We build driverless warehouse trucks and sell them through dealers. Their customers, small factories on several floors, want an autonomous pallet forklift that rides the freight lift.

1. Carry 1,400 kg with its centre 600 mm from the fork heel.
2. Take nine-foot plastic pallets, 1,200 x 1,000 mm, from the 1,200 mm side. There is 95 mm under the deck. The two ways between the feet are 370 mm wide, their middles 518 mm apart.
3. Set pallets on shelves up to 1,350 mm high. A full laden lift may take 20 s.
4. Pass a lift doorway 2,100 mm high and fit, forks included, in a car 1,900 mm deep. Weigh at most 800 kg empty.
5. Turn on the spot with a pallet inside a 2,400 mm circle.
6. Travel at 0.8 m/s laden and 1.1 m/s empty. Cross floor falls of 2 % and, on the move, 4 mm sills. Indoor, dry floors.
7. Work 8 hours on a charge.
8. Charge itself at our 48 V dock. Its two sprung contacts stand one above the other, 64 mm apart, their middle 252 mm above the floor, and meet the end opposite the forks.
9. Find its way without floor markings. Meet ISO 3691-4, and detect a person lying in its path.
10. Dealers unload it by crane. They must be able to change the drive motors without opening the gears.
11. 300 a year, at a works cost of no more than 15,000 dollars.
12. We are a steel fabrication and machining shop. There is no money for press tools or injection moulds. Our finishing drum takes pieces up to 300 mm long; longer edges are dressed by hand.

---

**What the lift car rules out**

A truck without support legs would balance the load over front wheels about 100 mm behind the fork heel. The load's lever is then 700 mm. The 1,900 mm car leaves 750 mm behind the heel, so a counterweight's centre gets a lever of perhaps 400 mm: 1,400 x 700 / 400 = 2,450 kg before any margin. The limit is 800 kg. The truck therefore gets two legs that run under the pallet, inside the forks.

Leg rollers near the fork tips, about 1,000 mm out, would be the steadiest. But the truck turns about them, and its far bumper corner would sweep a 3.1 m circle. I put the rocker pins 488 mm out. The corner then sweeps 1,060 mm, a 2,120 mm circle.

The price is stability. I estimate the empty truck's centre at 159 mm behind the heel. With 700 kg there and 1,400 kg at 600 mm in front, the joint centre lies only 141 mm inside the pins. The body end keeps (700 x 647 - 1,400 x 112) x 9.81 / 816 = 3.6 kN, and the rollers carry 17 kN.

**Legs and rollers**

Each leg is a welded S355 box, 128 mm wide and 56 mm high. At its root it sees 8.5 kN x 565 mm = 4.8 kN m on a section modulus of 59 cm3, or 81 MPa. Two 80 mm rollers share each leg's load on a rocker, which swings 6.1 degrees either way.

A stationary truck couldn't climb a 4 mm sill. On the move, the first rollers lift the pins 2 mm, which takes 17 kN x 2 mm = 34 J, and the second rollers take as much again. At 0.3 m/s the laden truck carries 94 J.

**One wheel that drives and steers**

Two fixed driven wheels would fight the legs' rollers, which can't swivel and carry 17 kN. One wheel on an upright axis, turning 90 degrees each way, rolls cleanly about the pins. It also needs only one traction gearbox. Two sprung castors steady the corners, shimmed to about 250 N each, so the drive wheel keeps some 3 kN.

- **Traction:** 5 N m x 28 x 0.9 = 126 N m. A 2 % fall with 2 % rolling resistance needs 2,100 x 9.81 x 0.04 x 0.115 = 95 N m.
- **Speed:** 3,000 rpm through 28:1 on a 230 mm wheel gives 1.29 m/s.
- **Steering:** 1.27 N m x 215 x 0.88 = 240 N m. Scrubbing the wheel on the spot, empty, takes about 0.6 x 4.9 kN x 20 mm = 60 N m.
- **Brake:** 8 N m x 28 / 0.115 m = 1.95 kN, or 2.8 m/s2 on 700 kg. Gear losses add to this and the motor's inertia takes from it; I estimate 2.3. The legs would lift at about 3.0, so this margin needs a test.

Both motors stay fixed to the drive plate, so no cable twists. A sealed four-point slewing bearing carries the turning gear case. Steering through 90 degrees rolls the wheel by 90 / 28 = 3.2 degrees, which the control must take out.

**A mast that stays below the scanner**

A pallet's feet hang 95 mm under the fork tops, so the shelf asks for forks at about 1,500 mm. A single-stage mast would then stand about 2,090 mm high. With the navigation scanner looking over it, the truck would not pass the doorway. I use two stages. The lowered mast is 1,460 mm high and the scanner's top is at 1,950 mm.

One cylinder pushes the inner mast, and two leaf chains double its 760 mm stroke, so the fork tops rise from 85 to 1,605 mm. Twin cylinders at the sides would clear a driver's view, but there is no driver. The cylinder lifts (2 x (1,400 + 110) + 85) x 9.81 = 30.5 kN, with 110 kg of carriage and 85 kg of inner mast as estimates. On a 50.8 mm bore that is 150 bar, under a 180 bar relief. At 6 l/min the forks rise at 99 mm/s.

At relief pressure each chain pulls 8.9 kN against its 44.5 kN strength. The carriage's moment is 13.7 kN x 665 mm = 9.1 kN m. Shared by two 101.6 mm channels of 53 cm3, it gives 86 MPa.

**Forks that close over the legs**

Each fork is a 6.35 mm channel, 180 mm wide and 70 mm high, with 15.9 mm spines inside its flanges. It drops over the leg with 3.7 mm to spare at each side. Windows let the roller tyres through. Just ahead of the heel, 6.87 kN x 600 mm on 42 cm3 is 98 MPa. I estimate a local peak near 300 MPa where the fork's pull turns into the heel, against a yield of 355. It needs a proof load before release. It would yield at 355 / 300 = 1.18 times the rated load, short of a fork's usual proof load, so the heel's plates must first be thickened for that and for daily lifting. How much, and where, has to be worked out: the legs pass the spines with only 3.7 mm to spare.

**Seeing people and the way**

Two safety scanners hang head down at the body's corners and scan at 182 mm, low enough to cut a 200 mm test piece lying on the floor. A pressure-sensitive bumper wraps the base. Neither looks past a load, so forks-first travel is held to 0.3 m/s. That doesn't find a person lying there, so the fork end needs safety-rated detection as wide as the load. Its place has to be worked out, and it adds cost.

With forks over 500 mm up, the safety controller's limit is still 0.3 m/s. With a raised load the centre is about 1.7 m high, and tipping lifts it by 141² / (2 x 1,700) = 5.8 mm. At 0.3 m/s the truck would have energy for 4.6 mm. That leaves a margin on level floor only, and nothing keeps the truck there. On a 2 % fall tipping takes just (141 - 0.02 x 1,700)² / (2 x 1,700) = 3.4 mm, so the limit must come down to 0.2 m/s, which gives energy for 2.0 mm. Above about 840 mm of fork travel the mast also stands in the navigation scanner's forward view; whether it finds its place by the rest has to be tested.

**What 300 a year can pay for**

Chassis, mast and forks are cut plate, sawn stock and bent sheet, welded in jigs. Only three gear-case pieces, which hold the oil, earn sand-casting patterns; the walls that stay as cast have draft. The cost aim and the tooling limit settle the covers: the body cover is 1.5 mm sheet with four bends, and the ABS console is vacuum formed. Small pieces that hands meet, up to 300 mm long, go through the drum; longer edges are dressed by hand. Motors, reducer, bevel gears, wheels, hydraulic pack, battery and sensors are bought.

**Leads to moving forks**

The cylinder's barrel stands still, so its hose never flexes. Each fork's lead runs over a groove beside the chain. A sprung slider with 40 mm of travel keeps it taut as the chains stretch. The cables of the navigation scanner and the cameras rise inside the column.

**Building and mending**

The chassis gets rollers and castors first, then the outer mast, the cylinder, and the inner mast with its carriage. The drive unit is built and filled at a bench and slides in from the body end onto two ribs, where four M12 bolts hold it. Electronics, battery and covers follow. With the cover off and the battery out, brake and motors lift through a hatch in its shelf.

**Check against the brief**

1. 1,400 kg at 600 mm: missed at the fork heel, which has to be thickened, then tested; met in the other sums above.
2. Pallet: met, 10 mm under the deck and more than 70 mm beside the feet.
3. Shelf: met where the legs can run in under it; the feet reach 1,510 mm. Do all your shelves leave room below for legs 585 mm long, whose rollers stand 80 mm high? Full lift in 15.4 s: met at rated flow.
4. Height 1,950 mm and length 1,674 mm: met. Mass 700 kg: met as an estimate, to be weighed.
5. Turning circle 2,120 mm: met.
6. Speed: met body first, 1.0 m/s laden and 1.29 empty; missed forks first, at 0.3, and with raised forks, at 0.2 once that limit is set. Is that enough, if longer ways are driven body first? The 2 % fall is met on torque; grip and sills are to be tested.
7. 8 hours: to be tested. 48 V x 100 Ah allows 600 W on average.
8. Dock: met in height, with two 290 x 40 mm strips at 220 and 284 mm. They lie 11 mm behind the bumper's face, so the dock must reach over it. Do your contacts spring out that far?
9. Navigation and, body first, ISO 3691-4: to be tested. Detecting a lying person: missed forks first. The blind side behind the load is the weak point.
10. Crane: met with two lugs, whose 3.4 kN each bends the mast's top tie to about 49 MPa, and slings long enough to clear the scanner, though the truck hangs with its forks about 6 degrees low. Motors: met.
11. Volume suits the processes. Cost: not costed; parts and hours must be added up against the 15,000 dollars before release. One cylinder, one driven wheel and folded covers serve it.
12. Tooling: met, with no press tool or injection mould.

The castors' shims must come out as the drive tyre wears, or they take its grip.

The model below still lacks the thicker heel, the fork-end detection and the 0.2 m/s limit; I won't release it without all three.

design.py (build123d, millimetres) builds the pieces and their assembly, and ends with product, the parts list, where each made piece names the folder of its shop programs. Its other words: bodies: what moves as one, the first standing still; joins: how the copies of a body hold; joints: a tree, each at 0 in the pose drawn; stops: copies that meet at the end of a range; couples: gears, screws, belts and cables; rolls: how it runs on the floor; springs: their two ends; cables: drawn only; order: each copy with the way it comes from, and how far; show: about six seconds of the product at work; along: threaded on before the wire is fixed; carries: the load of its use; yearly: how many are made in a year; spec: the ratings, loads, sizes and flows of such a product; drives: what moves each axis; tools: tool points with their payload; tolerances: datums, sizes and fits that matter, by piece. Part 1 of 5:

FILE: design.py
"""Driverless pallet stacker, 1400 kg at 600 mm, two-stage mast. x = 0 is the fork heel; the forks point to -x."""
import math
from functools import cache

from build123d import *


# ---------------------------------------------------------------- stock and standards
T1, T3, T5, T6, T8, T10, T13, T16, T19, T25 = 1.52, 3.04, 4.76, 6.35, 7.94, 9.53, 12.7, 15.88, 19.05, 25.4  # sheet and plate
PITCH = {3: 0.5, 4: 0.7, 5: 0.8, 6: 1, 8: 1.25, 10: 1.5, 12: 1.75, 16: 2, 20: 2.5}
CLEAR = {3: 3.4, 4: 4.5, 5: 5.5, 6: 6.6, 8: 9, 10: 11, 12: 13.5, 16: 17.5}
CAP_HEAD = {3: (5.5, 2.5), 4: (7, 3), 5: (8.5, 4), 6: (10, 5), 8: (13, 6), 10: (16, 8), 12: (18, 10)}  # diameter, key
BUTTON_HEAD = {4: (7.6, 2.5), 5: (9.5, 3), 6: (10.5, 4), 8: (14, 5)}
B6204, B6305, NK12, B32007, B32005 = (20, 47, 14), (25, 62, 17), (12, 19, 12), (35, 62, 18), (25, 47, 15)  # bore, outside, width
NIP, LEAD_IN = 0.01, 0.5  # bearings sit on k5 journals and in N7 seats, which have a chamfer
SEAT_6204, SEAT_6305, SEAT_NK12, SEAT_32007, SEAT_32005 = (sizes[1] - NIP for sizes in (B6204, B6305, NK12, B32007, B32005))
PORT_D, PORT_PITCH, PORT_SPOT, PORT_TAP = 13.157, 1.337, (21, 2), 13  # G1/4, with a spot face for its bonded seal
GLAND_PITCH = 1.5  # M12 cable glands
EDGE_BREAK = 0.4  # cut edges that a hand meets are broken by this; they are drawn square
PX, NX, PY, NY, UP, DOWN = (1, 0, 0), (-1, 0, 0), (0, 1, 0), (0, -1, 0), (0, 0, 1), (0, 0, -1)
SIDES = (-1, 1)
ADD, CUT = Mode.ADD, Mode.SUBTRACT

# ---------------------------------------------------------------- pose and travel
# An indoor truck for level floors. Body first it runs 1.3 m/s empty and 1 m/s laden; forks first, or with the forks over 500 up, 0.3 m/s.
# Laden it takes slopes to 3 % and, without stopping on them, sills to 5 mm; empty, 5 % and 10 mm.
STROKE, RISE = 760, 93  # the cylinder's stroke, and how far it is out; the forks move twice as far

# ---------------------------------------------------------------- legs and running gear
TRACK, LEG_Z0, LEG_Z1, LEG_GAP, LEG_TIP = 500, 20, 76, 90, -585
ROLLER_D, ROLLER_W, ROCKER_X, TANDEM = 80, 70, -488, 104  # as far out as the legs allow
TAIL_L, ROCKER_WINDOW, PIN_D, STOP_W, SOLE_X = 110, 98, 20, 25.4, 160  # from the rocker's pin
ROCKER_SWING = math.radians(6.1)  # enough for a 10 mm step between its two rollers
TAIL_TOP = (LEG_Z1 - T13 - ROLLER_D / 2 - TAIL_L * math.sin(ROCKER_SWING)) / math.cos(ROCKER_SWING)
TAIL_UNDER = (LEG_Z0 + T6 - ROLLER_D / 2 + TAIL_L * math.sin(ROCKER_SWING)) / math.cos(ROCKER_SWING)
AXLE_EYE = PIN_D - 0.03  # a press fit
TIP_Z, SHIM = 48, 1.5
CASTER_X, CASTER_Y, CASTER_H, CASTER_D, CASTER_W, CASTER_TRAIL = 385, 250, 147, 100, 40, 32
CASTER_PLATE, CASTER_HOLES = (100, 85), [(40 * i, 30 * j) for i in SIDES for j in SIDES]  # EN 12532 top plate
CASTER_SHIMS = 2  # set so that a castor bears 250 N, 300 at most; they come out as the drive tyre wears

# ---------------------------------------------------------------- mast (heights with the forks down)
RAIL_W, RAIL_H, RAIL_T = 101.6, 44.45, 12.7
MAST_X0, OUTER_Y, INNER_Y, CHEEK_Y = 85, 345, 296, 247
MAST_X1, RAIL_X = MAST_X0 + RAIL_W, MAST_X0 + RAIL_W / 2
FLOOR_X0, FLOOR_NOSE, FLOOR_Z1 = 77, (70, 150), LEG_Z1 + T25  # its edge stands back for the forks' heels
OUTER_Z0, OUTER_Z1, INNER_Z0, INNER_Z1 = FLOOR_Z1 + T25, 1375, 120, 1447
TIE_X, TIE_H, TIE_Z, LOW_TIE_Z = MAST_X1 + T19, 80, 870, 520
INNER_TIE_Z = OUTER_Z1 - TIE_H - STROKE + 5  # it reaches the top limit switch 5 before the piston stops
TIE_BOLTS = [(320 * i, 20 * j) for i in SIDES for j in SIDES]
FOOT_BOLTS, FOOT_Y, FOOT_W, FOOT_TAP = (-24, 24, 58), 330, 62, 17.5
LIFT_Y, LIFT_REACH, LIFT_EYE = 130, 28, 26  # crane lugs
CAP_X0, CAP_END_H, ARCH_END, ARCH_MID, LIMIT_Y = 57, 32, 152, 62, -100
INNER_ROLLERS, CARRIAGE_ROLLERS = (168, 572), (160, 635)  # 11.7 and 9.9 kN a roller at the rated load
STUB_D, STUB_COLLAR, STUB_SPIGOT, MAST_ROLLER_D, MAST_ROLLER_W, STUB_TAP = 35, 4, 10, 76, 25, 13  # rollers are graded to suit the channel
ROLLER_SET = 0.1  # the forks' weight lays the lower rollers on the flange toward the body, and the upper ones on the other
PAD_D, PAD_T, PAD_SINK, PAD_SHIM = 44, 6, 3.8, 1  # the shim is chosen for 0.3 of side play

# ---------------------------------------------------------------- lift cylinder, sheaves and chains
RAM_X, BARREL_D, BORE, ROD_D = 110, 63.5, 50.8, 38.1
PEDESTAL_Z1, BASE_H, BARREL_L, PISTON_H, GLAND_IN, GLAND_HEAD, GLAND_THREAD = 370, 40, 845, 45, 30, 15, 55
BARREL_Z0 = PEDESTAL_Z1 + BASE_H
PISTON_Z = BARREL_Z0 + BARREL_L - GLAND_IN - STROKE - PISTON_H
CROSSHEAD_Z0, CROSSHEAD_X, CROSSHEAD_Y, SHEAVE_Z, SHEAVE_PIN_D, ROD_SPIGOT = 1287, 63.5, 76.2, 1337, 25, 22
ROD_L, PISTON_THREAD, PISTON_TAP, OIL_WAY, OIL_WAY_Z, OIL_ROOM = CROSSHEAD_Z0 - PISTON_Z - PISTON_H, 20, 28, 14, 12, (40, 2)
CUP_D, CUP_H, CUP_Z = 44.45, 6.35, 10  # the piston's U-cup
ROD_CUP_D, ROD_CUP_GROOVE, ROD_CUP_Z = 44.45, 7, -2  # groove for a rod U-cup of 1 1/2 x 1 3/4 x 1/4 inch
WIPER_D, WIPER_GROOVE, WIPER_NECK, WIPER_Z = 47.63, 5, 44.3, 8.5  # groove for a style D snap-in wiper of 1 1/2 inch
WIPER_HEEL, WIPER_H = 4.76, 7.5
ROD_LEAD, ROD_LEAD_ANGLE, ROD_FIT, ROD_RA = 4, 20, "h7", 0.2  # the seals' lead-in; the chromed bar's band and roughness, as sold
SPANNER_PIN, SPANNER_PCD = 4, 55
VENT_Z, VENT_THREAD, VENT_STUD, VENT_RELIEF, BORE_LEAD = BARREL_L - GLAND_IN - 4, 5, 4, 4, 3  # M5 port for the rod side's breather, which is set in thread sealant
SHEAVE_R, SHEAVE_RIM, SHEAVE_W, SHEAVE_RING, CHAIN_T, LEAD_D, LEAD_GROOVE = 45, 98, 36, 2, 12, 5, 46
SHEAVE_Y = CROSSHEAD_Y / 2 + SHEAVE_RING
CHAIN_Y, LEAD_Y = SHEAVE_Y + 13.5, SHEAVE_Y + LEAD_GROOVE
KEEPER_D, KEEPER_GAP = 9.525, 1.5  # the gap is over the chain's back, which stands above the sheave's rim
KEEPER_Z = SHEAVE_Z + SHEAVE_R + CHAIN_T / 2 + KEEPER_GAP + KEEPER_D / 2
ANCHOR_Z, LUG_Z, ANCHOR_D, ANCHOR_THREAD, ANCHOR_HEAD, ANCHOR_SET = 445, 230, 28, 70, 32, 22
COMB_W, COMB_Y, COMB_DEPTH, COMB_FLATS = 4.76, 4.25, 14, 20  # ISO 4347 clevis: two slots for the inner plates of a BL444 leaf chain
ANCHOR_EYE, EYE_D, CHAIN_PIN_D = ANCHOR_HEAD - 6, 5.2, 5.08  # the next link's plates end 6.7 from the pin
SLIDER_D, SLIDER_HOLE, SLIDER_BORE, SLIDER_FOOT, SLIDER_UP, SLIDER_DOWN, GLAND_TAP = 16, 16.5, 8, 4, 25, 15, 11  # a fork lead's tensioner
SPRING_WIRE, SPRING_D, SPRING_COILS, SPRING_FREE, SPRING_L = 1.4, 23, 8, 95, 52  # 21 N as fitted
SLIDER_TOP = SPRING_L + T19 + SLIDER_DOWN
HOSE_D, HOSE_R, ELBOW_DROP, ELBOW_REACH, FERRULE_D, HOSE_END_L, VALVE_L = 14, 75, 30, 55, 19, 42, 37  # EN 857 2SC 1/4 inch hose, 400 bar
HOSE_Y = BARREL_D / 2 + VALVE_L + ELBOW_DROP

# ---------------------------------------------------------------- carriage and forks (heights with the forks down)
FORK_L, FORK_W, FORK_H, FORK_TOP, FORK_R, FORK_NOSE = 1150, 180, 70, 85, 15, 140  # 10 under the pallet's deck
NOSE_HALF, NOSE_FLAT, NOSE_ANGLE = 60, 20, 10  # the tip drops 21
NOSE_L = (FORK_NOSE - NOSE_FLAT) / math.cos(math.radians(NOSE_ANGLE)) - (FORK_R + T6) * math.tan(math.radians(NOSE_ANGLE))
TYRE_WINDOW = (ROCKER_X - 82, ROCKER_X + 82, ROLLER_W / 2 + 4)
CARRIAGE_HALF, CARRIAGE_TOP, SPINE_L, SPINE_X1 = 340, 470, 700, 73
SPINE_Y, SPINE_TOP = FORK_W / 2 - T6 - T16, FORK_TOP - T6 - FORK_R - 1  # a spine's inner face, from the fork's middle; its top, under the fork's bend
TAB_X, TAB_H, TAB_EYE, HEEL_CELL, WIRE_AT = -985, 44, 30, (110, 135), (78, -130)
DUCT_D, DUCT_WALL, DUCT_L, DUCT_R, DUCT_ANGLE, DUCT_END, DUCT_DROP = 12.7, 1.6, 735, 40, 30, 45, 46
DUCT_SLOT = (-DUCT_L - 46, -DUCT_L - 2)

# ---------------------------------------------------------------- body
WALL_X0 = TIE_X + T13
WALL_X1 = WALL_X0 + T10  # the bulkhead's two faces
HALF, FRONT, CORNER, SEAM_X, BODY_Z1, COVER_Z0, BASE_Z0 = 380, 485, 50, 345, 1110, 255, 25
WALL_FOOT_X, WALL_FOOT_Z, SIGNAL_X, SIGNAL_Z, SIGNAL_W, SIGNAL_H = 62, 215, 275, 1002, 30, 124
WING_Y0, WING_Z0, RIB_Y, SHELF_Z = 165, CASTER_H + CASTER_SHIMS * T1, 180 + T25 / 2, 630
WING_Z1, HATCH = WING_Z0 + T16, (244, 440, -212, 212)  # with the battery out, brake and motors lift through the hatch
SKIRT_X0, SKIRT_X1, SKIRT_Z1, SKIRT_CORNER, SKIRT_R = 160, 500, 168, 55, 10
BUMPER_H, BUMPER_T, GUARD_H, GUARD_Y0, COVER_R = 60, 24, 114, 178, 6
GUARD_Z, SLOT_Y, SLOT_Z1, SLOT_R = WING_Z1 + GUARD_H / 2, 226, 250, 15
SKIRT_SCREWS, SKIRT_SLOT, COVER_SCREW_X = [(176, 140), (310, 140)], (388, 124, 56, 24), 362
KICK_PLATE, KICK_SCREWS = (WALL_FOOT_X + 2, SKIRT_X0 - 2, BASE_Z0 + 2, SKIRT_Z1), [(x, z) for x in (78, 138) for z in (46, 148)]
GUARD_SCREW, GUARD_POST_W = GUARD_H / 2 - 12, 25.4
COVER_SCREW_ZS = (GUARD_Z + GUARD_SCREW, SHELF_Z + T10 / 2, BODY_Z1 - T10 / 2)
BUMPER_SCREWS = [((400, HALF * s), (0, -s, 0)) for s in SIDES] + [((SKIRT_X1 - T6, 250 * s), NX) for s in SIDES]
SCANNER_AT, SCANNER_D, SCANNER_SCREWS, SCANNER_PLUG = (432, 328), 78, [(0, -20), (0, 20)], 34
SCAN_Z, SCAN_WINDOW = 182, (46, 74)  # the scanners hang head down, to cut the lying 200 mm test piece of ISO 3691-4
SCANNER_Z = SCAN_Z + sum(SCAN_WINDOW) / 2
HANGER_W, HANGER_X, HANGER_SCREWS = 60, (-84, -50, 14), [(-73, -16), (-73, 16)]  # toward the body's corner, from the scanner's axis
PANEL_X, PANEL_HALF, PANEL_Z, PANEL_H, PANEL_SCREW = FRONT - T1, 208, 252, 164, 32
PANEL_SCREWS = [(RIB_Y * i, GUARD_Z - PANEL_Z + PANEL_SCREW * j) for i in SIDES for j in SIDES]
BLOCK_W, BLOCK_H, BLOCK_T, STRIP_W, STRIP_H, STRIP_PITCH, STRIP_SINK = 360, 140, 22, 290, 40, 64, 4
BLOCK_SCREWS, BLOCK_BORE, BLOCK_R, BLOCK_EDGE, STRIP_R = [(164 * i, 54 * j) for i in SIDES for j in SIDES], (13, 9.6), 10, 2, 8
STRIP_SCREWS = [(85 * i, STRIP_PITCH / 2 * j) for i in SIDES for j in SIDES]
STUD_AT, STUD_D, STUD_SPIGOT, STUD_L, STUD_THREAD, LUG_T, LUG_L = 125, 16, 10, 30, 16, 2.5, 32
STRIP_STUDS = [(-STUD_AT * s, STRIP_PITCH / 2 * s) for s in SIDES]
HOOD_X, HOOD_HALF, HOOD_H = 160, WING_Y0 + 10, 265
WAY_D, LEAD_WAY_D = 40, 12  # cable ways with grommets
WALL_WAY_Z = 407
WALL_WAYS, TOP_WAYS = [(95, WALL_WAY_Z), (-84, WALL_WAY_Z)], [(400, -120), (400, 120)]
SHELF_WAYS = [(x, 342 * s) for s in SIDES for x in (372, 424)] + [(320, -342)]

# ---------------------------------------------------------------- console
CONSOLE_WALL, CONSOLE_DRAFT, CONSOLE_R = 3, 4, 10
SHOULDER_H, CONSOLE_H, BROW_H, RISER_X, RIDGE_X = 38, 105, 14, (312, 322), 380
SLOPE = math.degrees(math.atan2(CONSOLE_H - BROW_H, FRONT - RIDGE_X))
DESK = Plane(((RIDGE_X + FRONT) / 2 - 2, 0, (CONSOLE_H + BROW_H) / 2 + 2 * math.tan(math.radians(SLOPE))), x_dir=PY, z_dir=(math.sin(math.radians(SLOPE)), 0, math.cos(math.radians(SLOPE))))
SCREEN_CUT, SCREEN_R, SCREEN_SCREWS = (130, 80), 5, [(73 * i, 36 * j) for i in SIDES for j in SIDES]
STOP_Y, KEY_Y, RESET_Y, PANEL_HOLE = 220, -220, -160, 22.5  # IEC 60947-5-1 panel hole
PENDANT_Y = -RESET_Y  # the socket for a hand control
LAMP_AT, CONSOLE_SCREWS = (262, 330), [(262, y) for y in (-270, -90, 90, 270)]

# ---------------------------------------------------------------- sensor column and post
COLUMN_X, COLUMN_W, COLUMN_T, COLUMN_Z1, COLUMN_SCREWS = 278, 63.5, 4.76, 1535, [(26 * i, 52 * j) for i in SIDES for j in SIDES]
NOTCH_X, NOTCH_HALF, NOTCH_R = COLUMN_X + COLUMN_W / 2 + 1.5, COLUMN_W / 2 + 3, 8
ARM_Z, ARM_H, ARM_X1, BEACON_X, ANTENNA_X, GUSSET_X1 = 1402, 76.2, 442, 396, 432, 362
POST_X, POST_W, POST_T, POST_Z0, POST_Z1 = 343, 50.8, 3.175, 1568, 1764
LEVEL_RODS = [(25 * i, 43 * j) for i in SIDES for j in SIDES]
BRACKET_X, BRACKET_H, BRACKET_W, LIDAR_Z, LIDAR_W, LIDAR_H = -39, 116, 90, 60, 92, 120
BRACKET_SCREWS, LIDAR_SCREWS, EYE_SCREWS, BOX_SCREWS = [(35, -18), (35, 18)], [(-34, 100), (34, 100)], [(0, 26), (0, 48)], (22, 58)
ARM_SCREWS = [(44 * i, 24 * j) for i in SIDES for j in SIDES]

# ---------------------------------------------------------------- steered drive unit, about its upright axis
DRIVE_X, WHEEL_D, WHEEL_W, WHEEL_PCD = 328, 230, 75, 80
AXLE_Z = WHEEL_D / 2
SPUR_M, MOTOR_TEETH, SPUR_TEETH = 1.5, 17, 85
BEVEL_M, BEVEL_PINION_TEETH, BEVEL_TEETH, BEVEL_FACE, BEVEL_SHIFT = 2.5, 10, 56, 20, 0.4
STEER_M, STEER_TEETH, RING_TEETH, REDUCER_RATIO, BACKLASH = 2, 20, 123, 35, 0.1
LAY_Y, STEER_Y = SPUR_M * (MOTOR_TEETH + SPUR_TEETH) / 2, -STEER_M * (STEER_TEETH + RING_TEETH) / 2
HUB_Y0, SEAT_Y, HOUSING_Y0, SUMP_Y, HOUSING_Y1, GEAR_Y0, GEAR_Y1, TAIL_Y = 7, 18, 40, 47.5, 110, 36, 74, 95
SEAL_Y, SEAL_WAY, RING_LEAD = 9.5, 44, (2.5, 30)  # the wheel seal's shoulder; depth and angle of the O-ring's lead-in
DRUM_D, SUMP_D, HUB_D, NECK_W, NECK_Z, COVER_T, COVER_PCD, DRAFT = 184, 150, 88, 112, 238, 10, 167, 1.5
DRAIN_AT, BREATHER_AT = (0, -62), (0, 135)  # the oil is filled through the breather's hole, up to the spur gears
TAIL_SHIM = 0.5  # chosen to set the wheel bearings' play
LAY_SEAT_Z, LAY_GAP = 196, 14
NECK_SCREWS, NECK_DOWELS = [(40 * i, LAY_Y - 1.5 + 21 * j) for i in SIDES for j in SIDES], [(40 * i, LAY_Y - 1.5) for i in SIDES]
CASE_Z0, CASE_H, CASE_ROOF, CASE_R, CASE_WALL, CASE_LUG_H, CASE_LUG_R, CASE_PILOT = NECK_Z + T19, 50, 16, 76, 7.5, 26, 11, 60
CASE_SCREWS = [(x * i, y) for x, y in ((73, -42), (84, 38), (73, 118)) for i in SIDES]
CASE_DOWELS = [(84 * i, 20) for i in SIDES]
SPUR_Z, SPUR_W, RING_Z, RING_W, RING_H = CASE_Z0 + 4, 18, CASE_Z0 + CASE_H, 20, 22
SLEW_BORE, SLEW_D, SLEW_H, SLEW_STEP, SLEW_RECESS, SLEW_INNER_PCD, SLEW_OUTER_PCD = 90, 210, 25, 2, 3, 112, 187
PLATE_Z0 = RING_Z + RING_H + SLEW_H + SLEW_STEP - SLEW_RECESS
PLATE_Z1, PLATE_X, PLATE_BOLTS, ZERO_R = PLATE_Z0 + T19, (-99, 114), (-72, 72), 114
PLATE_CLAMPS = [(75 * i, 160 * j) for i in SIDES for j in SIDES]  # hold the plate down while it is bored
MOTOR_PILOT, MOTOR_PCD, MOTOR_L, MOTOR_SHAFT = 110, 145, 165, 22  # 130 mm servo flange
BRAKE_D, BRAKE_PCD, BRAKE_H = 102, 90, 43  # size 08: it stops the empty truck at 2.3 m/s2, and the legs stay down
REDUCER_PILOT, REDUCER_PCD, REDUCER_L, SERVO_PCD, STEER_SHAFT, STEER_W = 60, 100, 105, 70, 20, 26  # 60 mm servo flange
SLEEVE_D, SLEEVE_Z, SLEEVE_L, SLEEVE_BORE, SLEEVE_KEYWAY, SLEEVE_SCREW_Z, PINION_Z = 35, 43, 93, 38, 32, 78, 3
TIP_D, TIP_L = NK12[0] - 0.01, 11.5  # the hardened tip is the needles' raceway: it slides in as the motor is lowered, and floats
WHEEL_SEAL, MOTOR_SEAL, WHEEL_KEY, WHEEL_KEY_Y, WHEEL_NUT_D = (40, 52, 7), (SLEEVE_D, 47, 7), (10, 8, 32), GEAR_Y0 + 2, 30
SPUR_KEYWAY, MOTOR_KEYWAY, STEER_KEYWAY = (6, 12.8), (6, 13.8), (6, 12.8)  # DIN 6885: width, reach from the axis
SPUR_NOSE_D = 31  # the end of the spur gear's hub: it walls the keyway, and bears on the inner ring of the NJ 204
SHAFT_WAY, LAY_WAY_Z, REGISTER_H, COVER_RELIEF, TIP_RELIEF, NECK_BORE, CASE_SPOT = 40, 60, 12, 2, (15, 14), (17.5, 10.5), (14.5, 2)
COVER_TAP, NECK_TAP, DOWEL_D, DOWEL_HOLE = 13, 20, 6, 12
DOWEL_SLIP, DOWEL_POSITION = DOWEL_D + 0.03, 0.03  # a dowel is pressed into the lower piece, and the upper one slips over it

# ---------------------------------------------------------------- power and control
PACK_Y, PACK_Z, PACK_AXIS, PACK_SCREWS = 290, 420, 72, [(68 * i, 20 * j) for i in SIDES for j in SIDES]
PACK_PORT = (PACK_AXIS, -69, 0)
BATTERY_X, BATTERY_SIZE, BATTERY_SCREWS = 358, (222, 580, 270), [(x, 302 * s) for s in SIDES for x in (-88, 80)]
ISOLATOR_AT, ISOLATOR_HOLE, ISOLATOR_SCREWS = (302, 815), 60, [(29 * i, 29 * j) for i in SIDES for j in SIDES]
TRAY_Z, TRAY_W, TRAY_H, TRAY_SCREWS = 1010, 660, 164, [(318 * i, 68 * j) for i in SIDES for j in SIDES]
WALL_UNITS = {  # y, z, width, height, depth, terminals
    "Traction drive": (-297, 530, 120, 150, 60, 7), "Steering drive": (-320, 362, 80, 110, 40, 6), "Pump contactor": (-243, 362, 50, 70, 55, 3),
    "Main contactor": (-320, 232, 70, 70, 60, 5), "Precharge relay": (-243, 232, 40, 80, 35, 3), "Pump controller": (130, 538, 104, 130, 50, 5),
    "Main fuse": (342, 712, 40, 80, 35, 2), "Control fuse": (-343, 760, 44, 70, 35, 3), "Sounder": (-349, 868, 38, 70, 30, 1)}
TRAY_UNITS = {  # y, z, width, height, depth, terminals
    "Converter": (-268, 0, 60, 120, 40, 5), "Computer": (-148, 0, 160, 120, 60, 6), "Safety controller": (-6, 0, 104, 110, 90, 18), "Ethernet switch": (92, 0, 72, 110, 60, 6)}
UNIT_EAR, BOARD_Y, BOARD_W, BOARD_H, BOARD_T, BOARD_LIFT = 9, 222, 150, 100, 1.6, 10
BOARD_SCREWS = [((BOARD_W / 2 - 5) * i, (BOARD_H / 2 - 5) * j) for i in (-1, 0, 1) for j in SIDES]
BOARD_PLUGS = {"supply": (-52, 39), "CAN": (-18, 39), "limit": (18, 39), "zero": (50, 39), "left fork": (66, 12), "right fork": (66, -14),
               "brake": (-58, -39), "valve": (-38, -39), "left signal": (-21, -39), "right signal": (-10, -39), "left lamp": (11, -39), "right lamp": (23, -39), "beacon": (35, -39), "sounder": (47, -39)}
VALVE_SOCKET_TOP = BOARD_T + 8.5  # Micro-Fit 3.0
ENCODER_EARS, BUMPER_LEAD = [(40, -46), (40, 46)], (462, 225)

# ---------------------------------------------------------------- the load
PALLET_L, PALLET_W, PALLET_DECK, PALLET_FOOT = 1000, 1200, 78, 95
BIG_CARTON, CARTON, FLAT_CARTON = (480, 560, 390), (410, 450, 240), (410, 450, 135)


# ================================================================ features
def at(point, way=UP, across=None):
    """A place whose z points along way and whose x points along across."""
    return Plane(point, x_dir=across or (PY if abs(way[0]) > 0.99 else PX), z_dir=way).location


def circle_of(count, diameter, start=0):
    return [(diameter / 2 * math.cos(a), diameter / 2 * math.sin(a)) for a in (math.radians(start + 360 * k / count) for k in range(count))]


COVER_SCREWS, SLEW_INNER_SCREWS, SLEW_OUTER_SCREWS = (circle_of(8, diameter, 22.5) for diameter in (COVER_PCD, SLEW_INNER_PCD, SLEW_OUTER_PCD))


def on(z, points):
    return [(*p, z) for p in points]


def outline(points, plane=Plane.XY):
    """A sketch through corners (u, v), or (u, v, radius) where they are rounded."""
    with BuildSketch(plane) as sketch:
        turning = sum(a[0] * b[1] - a[1] * b[0] for a, b in zip(points, [*points[1:], points[0]]))
        Polygon(*[p[:2] for p in points][:: 1 if turning > 0 else -1], align=None)
        for u, v, radius in (p for p in points if len(p) == 3):
            fillet(sketch.vertices().sort_by_distance((u, v, 0))[0], radius)
    return sketch.sketch


def oblong(u0, u1, v0, v1, radius=0, plane=Plane.XY):
    return outline([(u, v, radius) if radius else (u, v) for u, v in ((u0, v0), (u1, v0), (u1, v1), (u0, v1))], plane)


def mirrored(points):
    """An outline's half, completed across v = 0."""
    return [*points, *[(p[0], -p[1], *p[2:]) for p in reversed(points)]]


def paired(points):
    """An outline's half, completed across u = 0."""
    return [*points, *[(-p[0], *p[1:]) for p in reversed(points)]]


def half_section(points):
    """The half section of a round piece through (diameter, z), or (diameter, z, chamfer)."""
    spots, corners = [Vector(p[0] / 2, p[1]) for p in points], []
    for k, p in enumerate(points):
        ends = [spots[k] + (spots[j % len(spots)] - spots[k]).normalized() * p[2] for j in (k - 1, k + 1)] if len(p) == 3 else [spots[k]]
        corners += [(e.X, e.Y) for e in ends]
    return outline(corners, Plane.XZ)


def block(xs, ys, zs, mode=ADD):
    with Locations((min(xs), min(ys), min(zs))):
        Box(abs(xs[1] - xs[0]), abs(ys[1] - ys[0]), abs(zs[1] - zs[0]), align=Align.MIN, mode=mode)


def boss(points, diameter, height, way=UP, mode=ADD):
    with Locations(*[at(p, way) for p in points]):
        Cylinder(diameter / 2, height, align=(Align.CENTER, Align.CENTER, Align.MIN), mode=mode)


def drill(points, diameter, depth, way=UP):
    """Holes whose mouths lie at the points and open toward way."""
    boss(points, diameter, depth, tuple(-v for v in way), CUT)


def blind(points, diameter, depth, way=UP):
    """Drilled holes that end in a 118 degree point."""
    drill(points, diameter, depth, way)
    with Locations(*[at(Vector(p) - Vector(way) * depth, tuple(-v for v in way)) for p in points]):
        Cone(diameter / 2, 0, 0.3 * diameter, align=(Align.CENTER, Align.CENTER, Align.MIN), mode=CUT)


def tap(points, size, depth, way=UP):
    """Blind tapped holes, drilled three pitches past the thread."""
    blind(points, round(size - PITCH[size] + 0.01, 1), depth + 3 * PITCH[size], way)
    drill(points, size, depth, way)


def pierce(points, diameter, thickness):
    """Holes through a plate that lies on z = 0."""
    drill(on(thickness, points), diameter, thickness)


def seat(point, diameter, depth, way=UP, lead=LEAD_IN, angle=45):
    """A bore with a lead-in."""
    drill([point], diameter, depth, way)
    with Locations(at(Vector(point) - Vector(way) * lead, way)):
        Cone(diameter / 2, diameter / 2 + lead * math.tan(math.radians(angle)), lead, align=(Align.CENTER, Align.CENTER, Align.MIN), mode=CUT)


def keyway(size, z0, z1):
    block((0, size[1]), (-size[0] / 2, size[0] / 2), (z0, z1), CUT)


def hexagon(across_flats, z0, z1, mode=ADD):
    extrude(outline(circle_of(6, across_flats / math.cos(math.pi / 6)), Plane.XY.offset(z0)), z1 - z0, dir=UP, mode=mode)


def keyseat(diameter, width, depth, z0, z1, side=1):
    """A round-ended DIN 6885 keyseat on the +x or -x side of a shaft."""
    with BuildSketch(Plane.YZ.offset(side * (diameter / 2 - depth))) as slot:
        with Locations((0, (z0 + z1) / 2)):
            SlotOverall(z1 - z0, width, rotation=90)
    extrude(slot.sketch, side * (depth + 1), mode=CUT)


def prow(rear, front, half, corner, radius, inset=0.0, plane=Plane.XY):
    """The body's plan, with its two angled corners; inset moves front and sides inward."""
    front, half, corner = front - inset, half - inset, corner - inset * (2 - math.sqrt(2))
    return outline(mirrored([(rear, half), (front - corner, half, radius - inset), (front, half - corner, radius - inset)]), plane)


def flank(module, teeth, shift=0.0, backlash=BACKLASH, dedendum=1.25):
    """(radius, half angle) along an involute flank of 20 degrees, from root to tip."""
    pressure, pitch = math.radians(20), module * teeth / 2
    base, root, tip = pitch * math.cos(pressure), pitch - module * (dedendum - shift), pitch + module * (1 + shift)
    half = (module * (math.pi / 2 + 2 * shift * math.tan(pressure)) - backlash) / (2 * pitch) + math.tan(pressure) - pressure
    start = max(base, root)
    radii = [start + (tip - start) * f for f in (0, 0.15, 0.35, 0.6, 1)]
    curve = [(r, half - math.tan(a := math.acos(min(base / r, 1))) + a) for r in radii]
    return [(root, half), *curve] if root < base else curve


def gear_outline(module, teeth, z):
    """Spur teeth, the first on +x."""
    side = flank(module, teeth)
    spot = lambda k, way, r, a: (r * math.cos(t := 2 * math.pi * k / teeth + way * a), r * math.sin(t), z)
    edges = []
    for k in range(teeth):
        for way in SIDES:
            edges.append(Edge.make_three_point_arc(*[spot(k, way, *side[i]) for i in (-5, -3, -1)]))
            if len(side) > 5:
                edges.append(Edge.make_line(spot(k, way, *side[0]), spot(k, way, *side[1])))
        edges.append(Edge.make_three_point_arc(*[spot(k, way, *side[-1]) for way in (-1, 0, 1)]))
        edges.append(Edge.make_line(spot(k, 1, *side[0]), spot(k + 1, -1, *side[0])))
    return Face(Wire(edges))


def bevel_teeth(teeth, mate, shift, start):
    """Straight bevel teeth about an apex at the origin, below it; and the root cone's (diameter, z) at heel and toe."""
    cone, distance = math.atan2(teeth, mate), BEVEL_M * math.hypot(teeth, mate) / 2
    side = flank(BEVEL_M, teeth / math.cos(cone), shift, 2 * BACKLASH)
    pitch, toe = distance * math.tan(cone), 1 - BEVEL_FACE / distance

    def spot(r, a, scale):
        rise = r * math.cos(a) - pitch
        return Vector(distance * math.sin(cone) + rise * math.cos(cone), r * math.sin(a), rise * math.sin(cone) - distance * math.cos(cone)) * scale

    side = [(side[0][0] - 1, side[0][1]), *side[1:]]
    ends = [Wire.make_polygon([spot(r, -a, s) for r, a in side] + [spot(r, a, s) for r, a in reversed(side)]) for s in (1, toe)]
    tooth = Solid.make_loft(ends, ruled=True)
    root = [spot(pitch - BEVEL_M * (1.25 - shift), 0, s) for s in (1.005, toe - 0.005)]
    return [tooth.rotate(Axis.Z, (k + start) * 360 / teeth) for k in range(teeth)], [(2 * p.X, p.Z) for p in root]


# ================================================================ chassis weldment
@cache
def make_floor_plate():
    with BuildPart() as plate:
        extrude(outline(mirrored([(WALL_X0, HALF - T10), (FLOOR_X0, HALF - T10), (FLOOR_X0, FLOOR_NOSE[1] + 10), FLOOR_NOSE])), T25)
        pierce([(DRIVE_X, 0)], 2 * WING_Y0 - 10, T25)  # the drive's swing
        pierce([(RAIL_X + x, FOOT_Y * s) for x in FOOT_BOLTS for s in SIDES], CLEAR[12], T25)
        pierce([(WIRE_AT[0] + x, WIRE_AT[1] + y) for x, y in ENCODER_EARS], 5, T25)
        pierce([(RAM_X, 0)], 10, T25)  # vents the pedestal
    return plate.part


@cache
def make_leg_bar():
    with BuildPart() as bar:
        extrude(outline([(LEG_TIP + 50, LEG_Z0, 30), (WALL_X0, LEG_Z0), (WALL_X0, LEG_Z1), (LEG_TIP + 16, LEG_Z1, 10), (LEG_TIP, TIP_Z + 10, 10), (LEG_TIP, TIP_Z - 12, 10)]), T19)
        pierce([(ROCKER_X, ROLLER_D / 2)], PIN_D, T19)
        drill([(ROCKER_X, LEG_Z1, T19 / 2)], 8, LEG_Z1 - ROLLER_D / 2, PY)
    return bar.part


@cache
def make_leg_top():
    with BuildPart() as plate:
        extrude(oblong(0, WALL_X0 - ROCKER_X - ROCKER_WINDOW, -LEG_GAP / 2, LEG_GAP / 2), T13)
    return plate.part


@cache
def make_leg_sole():
    # closes a leg to a box
    with BuildPart() as plate:
        extrude(oblong(0, WALL_X0 - ROCKER_X - SOLE_X, -LEG_GAP / 2, LEG_GAP / 2), T13)
    return plate.part


@cache
def make_rocker_stop():
    with BuildPart() as bar:
        extrude(oblong(-STOP_W / 2, STOP_W / 2, -T6 / 2, T6 / 2), LEG_GAP / 2, both=True)
    return bar.part


def unit_screws(units):
    return [(y, z + s * (height / 2 + UNIT_EAR)) for y, z, _, height, _, _ in units.values() for s in SIDES]


@cache
def make_bulkhead():
    with BuildPart() as plate:
        extrude(outline(paired([(WING_Y0, PLATE_Z0 + 4, 60), (WING_Y0, LEG_Z0), (HALF - T10, LEG_Z0), (HALF - T10, BODY_Z1)])), T10)
        pierce(WALL_WAYS, WAY_D, T10)
        pierce([(y, TIE_Z + z) for y, z in TIE_BOLTS], CLEAR[10], T10)
        pierce([(PACK_Y + y, PACK_Z + z) for y, z in PACK_SCREWS], 8, T10)
        pierce([(y, TRAY_Z + z) for y, z in TRAY_SCREWS], 6, T10)
        pierce(unit_screws(WALL_UNITS), 5, T10)
    return plate.part


@cache
def make_side_wall():
    with BuildPart() as plate:
        extrude(outline([(WALL_FOOT_X, BASE_Z0, 10), (SEAM_X, BASE_Z0), (SEAM_X, BODY_Z1), (WALL_X0, BODY_Z1), (WALL_X0, WALL_FOOT_Z, 30), (WALL_FOOT_X, WALL_FOOT_Z, 15)]), T10)
        extrude(oblong(SIGNAL_X - SIGNAL_W / 2, SIGNAL_X + SIGNAL_W / 2, SIGNAL_Z - SIGNAL_H / 2, SIGNAL_Z + SIGNAL_H / 2, 12), T10, mode=CUT)
        pierce([(SIGNAL_X, SIGNAL_Z + s * (SIGNAL_H / 2 + 12)) for s in SIDES], 4, T10)
        pierce(SKIRT_SCREWS, 8, T10)
        pierce(KICK_SCREWS, 6, T10)
    return plate.part


@cache
def make_far_side_wall():
    # carries the battery isolator, whose handle is outside
    with BuildPart() as plate:
        add(make_side_wall())
        pierce([ISOLATOR_AT], ISOLATOR_HOLE, T10)
        pierce([(ISOLATOR_AT[0] + x, ISOLATOR_AT[1] + z) for x, z in ISOLATOR_SCREWS], 5, T10)
    return plate.part


@cache
def make_wing():
    # carries a caster below, and a scanner and a drive rib above
    with BuildPart() as plate:
        extrude(prow(WALL_X1, SKIRT_X1, HALF + T6, SKIRT_CORNER + 2, SKIRT_R + T6, T6), T16)
        block((WALL_X1, SKIRT_X1), (-HALF, WING_Y0), (0, T16), CUT)
        block((WALL_X1, SEAM_X), (HALF - T10, HALF), (0, T16), CUT)
        pierce([(CASTER_X + x, CASTER_Y + y) for x, y in CASTER_HOLES], 8, T16)
        with BuildSketch() as notch:  # for the scanner's head
            with Locations(Pos(SCANNER_AT) * Rot(0, 0, 45)):
                SlotCenterPoint((SCANNER_D, 0), (0, 0), SCANNER_D)
        extrude(notch.sketch, T16, mode=CUT)
        drill([Vector(*SCANNER_AT, T16) + Vector(p).rotate(Axis.Z, 45) for p in HANGER_SCREWS], 6, T16)
        pierce([BUMPER_LEAD], 12, T16)
    return plate.part


@cache
def make_drive_rib():
    with BuildPart() as plate:
        extrude(oblong(WALL_X1, PANEL_X - T3, WING_Z1, PLATE_Z0), T25)
        tap([(DRIVE_X + x, PLATE_Z0, T25 / 2) for x in PLATE_BOLTS], 12, 25, PY)
        tap([(PANEL_X - T3, GUARD_Z + s * PANEL_SCREW, T25 / 2) for s in SIDES], 8, 15, PX)
    return plate.part


@cache
def make_scanner_guard():
    """The corner under the cover; the scanner looks through its slot, which is open below."""
    radius, top = COVER_R + T1, SLOT_Z1 - GUARD_Z
    with BuildPart() as guard:
        extrude(prow(SEAM_X, FRONT, HALF, CORNER + 2, radius + T3, T1), GUARD_H / 2, both=True)
        extrude(prow(SEAM_X, FRONT, HALF, CORNER + 2, radius + T3, T1 + T3), GUARD_H / 2, both=True, mode=CUT)
        block((SEAM_X, FRONT), (-HALF, GUARD_Y0), (-GUARD_H, GUARD_H), CUT)
        block((SEAM_X + GUARD_POST_W, FRONT), (SLOT_Y, HALF), (-GUARD_H, top), CUT)
        fillet([e for e in guard.edges() if abs(e.center().Z - top) < 0.01 and (abs(e.center().Y - SLOT_Y) < 0.01 or abs(e.center().X - SEAM_X - GUARD_POST_W) < 0.01)], SLOT_R)
        drill([(FRONT, RIB_Y, s * PANEL_SCREW) for s in SIDES], CLEAR[8], 10, PX)
        drill([(COVER_SCREW_X, HALF, s * GUARD_SCREW) for s in SIDES], CLEAR[5], 10, PY)
    return guard.part


@cache
def make_near_scanner_guard():
    with BuildPart() as guard:
        add(mirror(make_scanner_guard(), Plane.XZ, mode=Mode.PRIVATE))
    return guard.part


@cache
def make_scanner_hanger():
    # stands on a wing behind its scanner, outside the field of view
    (foot, back, nose), top, inner = HANGER_X, SCANNER_Z - WING_Z1, T5 + 1
    with BuildPart() as hanger:
        extrude(outline([(foot, 0), (back, 0, inner + T5), (back, top, inner), (nose, top), (nose, top + T5), (back - T5, top + T5, inner + T5), (back - T5, T5, inner), (foot, T5)], Plane.XZ), HANGER_W / 2, both=True)
        pierce(HANGER_SCREWS, CLEAR[6], T5)
        drill(on(top + T5, SCANNER_SCREWS), CLEAR[5], T5)
        drill([(back, 0, top - SCANNER_PLUG)], 22, T5, PX)
    return hanger.part


@cache
def make_guard_post():
    # takes the screws of a scanner guard's rear end and of the cover
    with BuildPart() as bar:
        extrude(oblong(-GUARD_POST_W / 2, GUARD_POST_W / 2, -T10 / 2, T10 / 2), GUARD_H / 2, both=True)
        drill([(COVER_SCREW_X - SEAM_X - GUARD_POST_W / 2, T10 / 2, s * GUARD_SCREW) for s in SIDES], 5, T10, PY)
    return bar.part


def shelf():
    extrude(prow(WALL_X1, FRONT - 1, HALF, CORNER + 1, COVER_R + T1, T1), T10)
    for s in SIDES:
        block((WALL_X1, SEAM_X), (s * (HALF - T10), s * HALF), (0, T10), CUT)
        tap([(COVER_SCREW_X, s * (HALF - T1), T10 / 2)], 5, 11, (0, s, 0))


@cache
def make_battery_shelf():
    with BuildPart() as plate:
        shelf()
        extrude(oblong(*HATCH, 15), T10, mode=CUT)
        pierce(SHELF_WAYS, WAY_D, T10)
        pierce([(BATTERY_X + x, y) for x, y in BATTERY_SCREWS], 8, T10)
    return plate.part


@cache
def make_top_shelf():
    with BuildPart() as plate:
        shelf()
        pierce([*TOP_WAYS, (COLUMN_X, 0)], WAY_D, T10)
        pierce([(COLUMN_X + x, y) for x, y in COLUMN_SCREWS], 8, T10)
        pierce(CONSOLE_SCREWS, 5, T10)
    return plate.part


@cache
def make_drive_guard():
    # closes the bulkhead's opening toward the mast
    with BuildPart() as guard:
        extrude(outline(mirrored([(WALL_X0, HOOD_HALF), (HOOD_X, HOOD_HALF, 2 * T3 + 1)])), HOOD_H)
        extrude(outline(mirrored([(WALL_X0, HOOD_HALF - T3), (HOOD_X + T3, HOOD_HALF - T3, T3 + 1)])), HOOD_H, mode=CUT)
    return guard.part


@cache
def make_guard_lid():
    with BuildPart() as lid:
        extrude(outline(mirrored([(WALL_X0, HOOD_HALF), (HOOD_X, HOOD_HALF, 2 * T3 + 1)])), T3)
    return lid.part


@cache
def make_pedestal():
    # the cylinder stands in it
    height = PEDESTAL_Z1 - FLOOR_Z1
    with BuildPart() as tube:
        revolve(half_section([(BORE, 0), (BARREL_D, 0), (BARREL_D, height), (BORE, height)]), Axis.Z)
        drill([(0, -BARREL_D / 2, height - 15)], CLEAR[8], 12, NY)
    return tube.part


@cache
def make_anchor_post():
    # ties the chains' fixed ends to the floor plate, so that they don't bend the cylinder
    with BuildPart() as bar:
        extrude(oblong(-T16 / 2, T16 / 2, -38.1 / 2, 38.1 / 2), ANCHOR_Z - FLOOR_Z1)
    return bar.part


@cache
def make_anchor_plate():
    # about the cylinder's axis
    half = LEAD_Y + 25
    with BuildPart() as plate:
        extrude(outline(mirrored([(WALL_X0 - RAM_X, half), (17, half, 15), (17, 36, 5), (34, 19, 15)])), T19)
        pierce([(SHEAVE_R, s * CHAIN_Y) for s in SIDES], CLEAR[16], T19)
        pierce([(SHEAVE_R, s * LEAD_Y) for s in SIDES], 12, T19)
    return plate.part


# ================================================================ load rollers
@cache
def make_rocker_plate():
    # its tail swings between the leg's top and the rocker stop
    end = TANDEM / 2 + 20
    with BuildPart() as plate:
        extrude(outline([(TAIL_L, TAIL_TOP), (TAIL_L, TAIL_UNDER), (end + 18, TAIL_UNDER, 8), (end, -21, 18), (-end, -21, 18), (-end, 18, 18), (end + 8, 18, 18), (end + 20, TAIL_TOP, 8)]), T8)
        pierce([(0, 0)], PIN_D, T8)
        pierce([(s * TANDEM / 2, 0) for s in SIDES], AXLE_EYE, T8)
    return plate.part


@cache
def make_roller_axle():
    half, journal = ROLLER_W / 2 + SHIM + T8, PIN_D + NIP
    with BuildPart() as axle:
        revolve(half_section([(0, -half), (journal, -half, 1), (journal, half, 1), (0, half)]), Axis.Z)
    return axle.part


@cache
def make_rocker_pin():
    half, journal = LEG_GAP / 2 + T19, PIN_D - 0.06
    with BuildPart() as pin:
        revolve(half_section([(0, -half), (journal, -half, 1), (journal, half, 1), (0, half)]), Axis.Z)
    return pin.part


@cache
def make_caster_shim():
    with BuildPart() as shim:
        extrude(oblong(-CASTER_PLATE[0] / 2, CASTER_PLATE[0] / 2, -CASTER_PLATE[1] / 2, CASTER_PLATE[1] / 2, 10), T1)
        pierce(CASTER_HOLES, CLEAR[8], T1)
    return shim.part


# ================================================================ covers
@cache
def make_kick_plate():
    with BuildPart() as plate:
        extrude(oblong(*KICK_PLATE, 8), T3)
        pierce(KICK_SCREWS, CLEAR[6], T3)
    return plate.part


@cache
def make_skirt():
    height = SKIRT_Z1 - BASE_Z0
    with BuildPart() as skirt:
        extrude(prow(SKIRT_X0, SKIRT_X1, HALF + T6, SKIRT_CORNER, SKIRT_R + T6), height)
        extrude(prow(SKIRT_X0, SKIRT_X1, HALF + T6, SKIRT_CORNER, SKIRT_R + T6, T6), height, mode=CUT)
        for s in SIDES:
            drill([(x, s * (HALF + T6), z - BASE_Z0) for x, z in SKIRT_SCREWS], CLEAR[8], T6, (0, s, 0))
        with BuildSketch(Plane.XZ) as slot:
            with Locations((SKIRT_SLOT[0], SKIRT_SLOT[1] - BASE_Z0)):
                SlotOverall(*SKIRT_SLOT[2:])
        extrude(slot.sketch, HALF + T6, both=True, mode=CUT)
        for point, way in BUMPER_SCREWS:
            drill([(*point, BUMPER_H / 2)], CLEAR[6], T6, way)
        drill([(SKIRT_X1, 20 - BUMPER_LEAD[1], BUMPER_H / 2)], 12, T6, PX)  # the bumper's lead
    return skirt.part


@cache
def make_cover():
    height = BODY_Z1 + 2 - COVER_Z0
    with BuildPart() as cover:
        extrude(prow(SEAM_X + 1.5, FRONT, HALF, CORNER, COVER_R + T1), height)
        extrude(prow(SEAM_X + 1.5, FRONT, HALF, CORNER, COVER_R + T1, T1), height, mode=CUT)
        extrude(oblong(-PANEL_HALF - 2, PANEL_HALF + 2, -20, PANEL_Z + PANEL_H / 2 + 2 - COVER_Z0, 10, Plane.YZ.offset(FRONT - 5)), 10, mode=CUT)
        for s in SIDES:
            drill([(COVER_SCREW_X, s * HALF, z - COVER_Z0) for z in COVER_SCREW_ZS], CLEAR[5], T1, (0, s, 0))
    return cover.part

@cache
def console_body(inset, below=0):
    """The console as a solid: shoulders, a ridge and the sloping desk. inset gives the room inside it."""
    lean, slope = math.tan(math.radians(CONSOLE_DRAFT)), math.radians(SLOPE)
    riser = math.atan2(CONSOLE_H - SHOULDER_H, RISER_X[1] - RISER_X[0])
    plans = []
    for z in (-below, CONSOLE_H + 10):
        step = inset / math.cos(math.radians(CONSOLE_DRAFT)) + z * lean
        front, half, corner = FRONT - 3 - step, HALF - 2 - step, CORNER - step * (2 - math.sqrt(2))
        plans.append(outline(mirrored([(WALL_X0 + step, half), (front - corner, half), (front, half - corner)]), Plane.XY.offset(z)))
    low, high, shift = SHOULDER_H - inset, CONSOLE_H - inset, inset * math.tan(riser / 2)
    ridge = RIDGE_X - inset * math.tan(slope / 2)
    side = [(0, -20), (0, low), (RISER_X[0] + shift, low), (RISER_X[1] + shift, high), (ridge, high), (ridge + (high + 20) / math.tan(slope), -20)]
    with BuildPart() as body:
        loft(plans, ruled=True)
        extrude(outline(side, Plane.XZ), HALF + 10, both=True, mode=Mode.INTERSECT)
        hollow = body.edges().filter_by(Axis.Y).sort_by_distance((RISER_X[0] + shift, 0, low))[0]
        fillet(hollow, CONSOLE_R / 2 + inset)
        fillet([e for e in body.edges() if e.bounding_box().max.Z > 1 and not (e.length > 2 * HALF - 60 and RISER_X[0] - 15 < e.center().X < RISER_X[1] and e.center().Z < low + 20)], CONSOLE_R - inset)
    return body.part


@cache
def make_console():
    with BuildPart() as console:
        add(console_body(0))
        add(console_body(CONSOLE_WALL, 2), mode=CUT)
        block((0, FRONT), (-HALF, HALF), (-1, 0.5), CUT)  # it stands on its spacers, just clear of the shelf
        extrude(oblong(WALL_X0 - 20, NOTCH_X, -NOTCH_HALF, NOTCH_HALF, NOTCH_R), CONSOLE_H, mode=CUT)
        drill([(LAMP_AT[0], s * LAMP_AT[1], SHOULDER_H) for s in SIDES], PANEL_HOLE, CONSOLE_WALL)
        drill(on(SHOULDER_H, CONSOLE_SCREWS), CLEAR[5], CONSOLE_WALL)
        extrude(oblong(-SCREEN_CUT[0] / 2, SCREEN_CUT[0] / 2, -SCREEN_CUT[1] / 2, SCREEN_CUT[1] / 2, SCREEN_R, DESK), -CONSOLE_WALL - 1, mode=CUT)
        drill([DESK.from_local_coords((y, 0)) for y in (STOP_Y, KEY_Y, RESET_Y, PENDANT_Y)], PANEL_HOLE, CONSOLE_WALL + 1, tuple(DESK.z_dir))
        drill([DESK.from_local_coords(p) for p in SCREEN_SCREWS], CLEAR[4], CONSOLE_WALL + 1, tuple(DESK.z_dir))
    return console.part


@cache
def make_charging_panel():
    with BuildPart() as plate:
        extrude(oblong(-PANEL_HALF, PANEL_HALF, -PANEL_H / 2, PANEL_H / 2, 8), T6)
        pierce(PANEL_SCREWS, CLEAR[8], T6)
        pierce(BLOCK_SCREWS, 6, T6)
        pierce(STRIP_SCREWS + STRIP_STUDS, 30, T6)  # keeps the live nuts and studs clear of the steel
    return plate.part


@cache
def make_charging_block():
    with BuildPart() as insulator:
        extrude(oblong(-BLOCK_W / 2, BLOCK_W / 2, -BLOCK_H / 2, BLOCK_H / 2, BLOCK_R), BLOCK_T)
        chamfer(insulator.faces().sort_by(Axis.Z)[-1].edges(), BLOCK_EDGE)
        for v in (-STRIP_PITCH / 2, STRIP_PITCH / 2):
            extrude(oblong(-STRIP_W / 2 - 0.5, STRIP_W / 2 + 0.5, v - STRIP_H / 2 - 0.5, v + STRIP_H / 2 + 0.5, STRIP_R + 0.5, Plane.XY.offset(BLOCK_T)), -STRIP_SINK, mode=CUT)
        pierce(STRIP_SCREWS, CLEAR[5], BLOCK_T)
        pierce(STRIP_STUDS, STUD_D + 1, BLOCK_T)
        pierce(BLOCK_SCREWS, CLEAR[6], BLOCK_T)
        drill(on(BLOCK_T, BLOCK_SCREWS), *BLOCK_BORE)
    return insulator.part


@cache
def make_charging_plate():
    with BuildPart() as plate:
        extrude(oblong(-STRIP_W / 2, STRIP_W / 2, -STRIP_H / 2, STRIP_H / 2, STRIP_R), T5)
        with Locations(*{(u, 0, T5) for u, _ in STRIP_SCREWS}):
            CounterSinkHole(CLEAR[5] / 2, 11.2 / 2, counter_sink_angle=90)
        pierce([(-STUD_AT, 0)], STUD_SPIGOT, T5)
    return plate.part


@cache
def make_contact_stud():
    # brazed into a charging plate; the lead's lug is clamped on its shoulder, metal to metal
    spigot, end = STUD_SPIGOT - 0.1, STUD_L + STUD_THREAD
    with BuildPart() as stud:
        revolve(half_section([(0, -T5), (spigot, -T5, 0.3), (spigot, 0), (STUD_D, 0), (STUD_D, STUD_L), (6.2, STUD_L), (6.2, STUD_L + 2), (8, STUD_L + 2), (8, end, 0.8), (0, end)]), Axis.Z)
    return stud.part


# ================================================================ mast
def rail(length):
    """Mast channel standing on z = 0, its back on y = 0, open toward +y."""
    extrude(oblong(-RAIL_W / 2, RAIL_W / 2, 0, RAIL_H), length)
    block((RAIL_T - RAIL_W / 2, RAIL_W / 2 - RAIL_T), (RAIL_T, RAIL_H), (0, length), CUT)


@cache
def make_outer_upright():
    with BuildPart() as upright:
        rail(OUTER_Z1 - OUTER_Z0)
    return upright.part


@cache
def make_back_bar():
    """Holds the outer ties clear of the inner ones."""
    with BuildPart() as bar:
        extrude(oblong(-T19 / 2, T19 / 2, -38.1 / 2, 38.1 / 2), OUTER_Z1 - OUTER_Z0)
    return bar.part


@cache
def make_mast_foot():
    with BuildPart() as plate:
        extrude(oblong(-RAIL_W / 2 - 8, RAIL_W / 2 + T19 + 6, -FOOT_W / 2, FOOT_W / 2, 5), T25)
        holes = [(x, 0, 0) for x in FOOT_BOLTS]  # blind, and tapped from below: they end short of the upright's weld
        blind(holes, 10.3, FOOT_TAP + 3, DOWN)
        drill(holes, 12, FOOT_TAP, DOWN)
    return plate.part


@cache
def make_mast_tie():
    with BuildPart() as plate:
        extrude(oblong(10 - OUTER_Y, OUTER_Y - 10, -TIE_H / 2, TIE_H / 2, 5), T13)
        pierce(TIE_BOLTS, 10, T13)
    return plate.part


@cache
def make_mast_low_tie():
    with BuildPart() as plate:
        extrude(oblong(10 - OUTER_Y, OUTER_Y - 10, -TIE_H / 2, TIE_H / 2, 5), T13)
    return plate.part


@cache
def make_mast_top_tie():
    with BuildPart() as plate:
        extrude(oblong(10 - OUTER_Y, OUTER_Y - 10, -TIE_H / 2, TIE_H / 2, 5), T13)
        pierce([(LIMIT_Y, 0)], 12, T13)  # the top limit switch
    return plate.part


@cache
def make_lifting_lug():
    with BuildPart() as lug:
        extrude(outline(mirrored([(0, TIE_H / 2 - 8), (2 * LIFT_REACH, TIE_H / 2 - 8, 25)])), T13)
        pierce([(LIFT_REACH, 0)], LIFT_EYE, T13)
    return lug.part


@cache
def make_inner_upright():
    with BuildPart() as upright:
        rail(INNER_Z1 - INNER_Z0)
        drill([(0, 0, z - INNER_Z0) for z in INNER_ROLLERS], STUB_D, RAIL_T, NY)
    return upright.part


@cache
def make_inner_tie():
    with BuildPart() as plate:
        extrude(oblong(8 - INNER_Y, INNER_Y - 8, -TIE_H / 2, TIE_H / 2, 5), T13)
    return plate.part


@cache
def make_arch_tie():
    with BuildPart() as plate:
        extrude(outline(paired([(INNER_Y - 2, 0), (INNER_Y - 2, -ARCH_END), (INNER_Y - 70, -ARCH_END, 15), (INNER_Y - 190, -ARCH_MID, 80)])), T13)
    return plate.part


@cache
def make_mast_cap():
    with BuildPart() as plate:
        extrude(oblong(CAP_X0, MAST_X1 + T13, -INNER_Y - T10, INNER_Y + T10, 5), T13)
    return plate.part


@cache
def make_cap_end():
    with BuildPart() as plate:
        extrude(outline([(CAP_X0, 0), (CAP_X0, -CAP_END_H, 5), (MAST_X1, -CAP_END_H, 5), (MAST_X1, 0)]), T10)
    return plate.part


@cache
def make_crosshead():
    with BuildPart() as head:
        extrude(oblong(-CROSSHEAD_X / 2, CROSSHEAD_X / 2, -CROSSHEAD_Y / 2, CROSSHEAD_Y / 2), INNER_Z1 - CROSSHEAD_Z0)
        drill([(0, CROSSHEAD_Y / 2, SHEAVE_Z - CROSSHEAD_Z0)], SHEAVE_PIN_D, CROSSHEAD_Y, PY)
        drill([(0, CROSSHEAD_Y / 2, KEEPER_Z - CROSSHEAD_Z0)], round(KEEPER_D + 0.2, 1), CROSSHEAD_Y, PY)
        blind([(0, 0, 0)], 25, ROD_SPIGOT + 2, DOWN)
        drill([(-CROSSHEAD_X / 2, 0, ROD_SPIGOT / 2)], 8, CROSSHEAD_X / 2, NX)
    return head.part
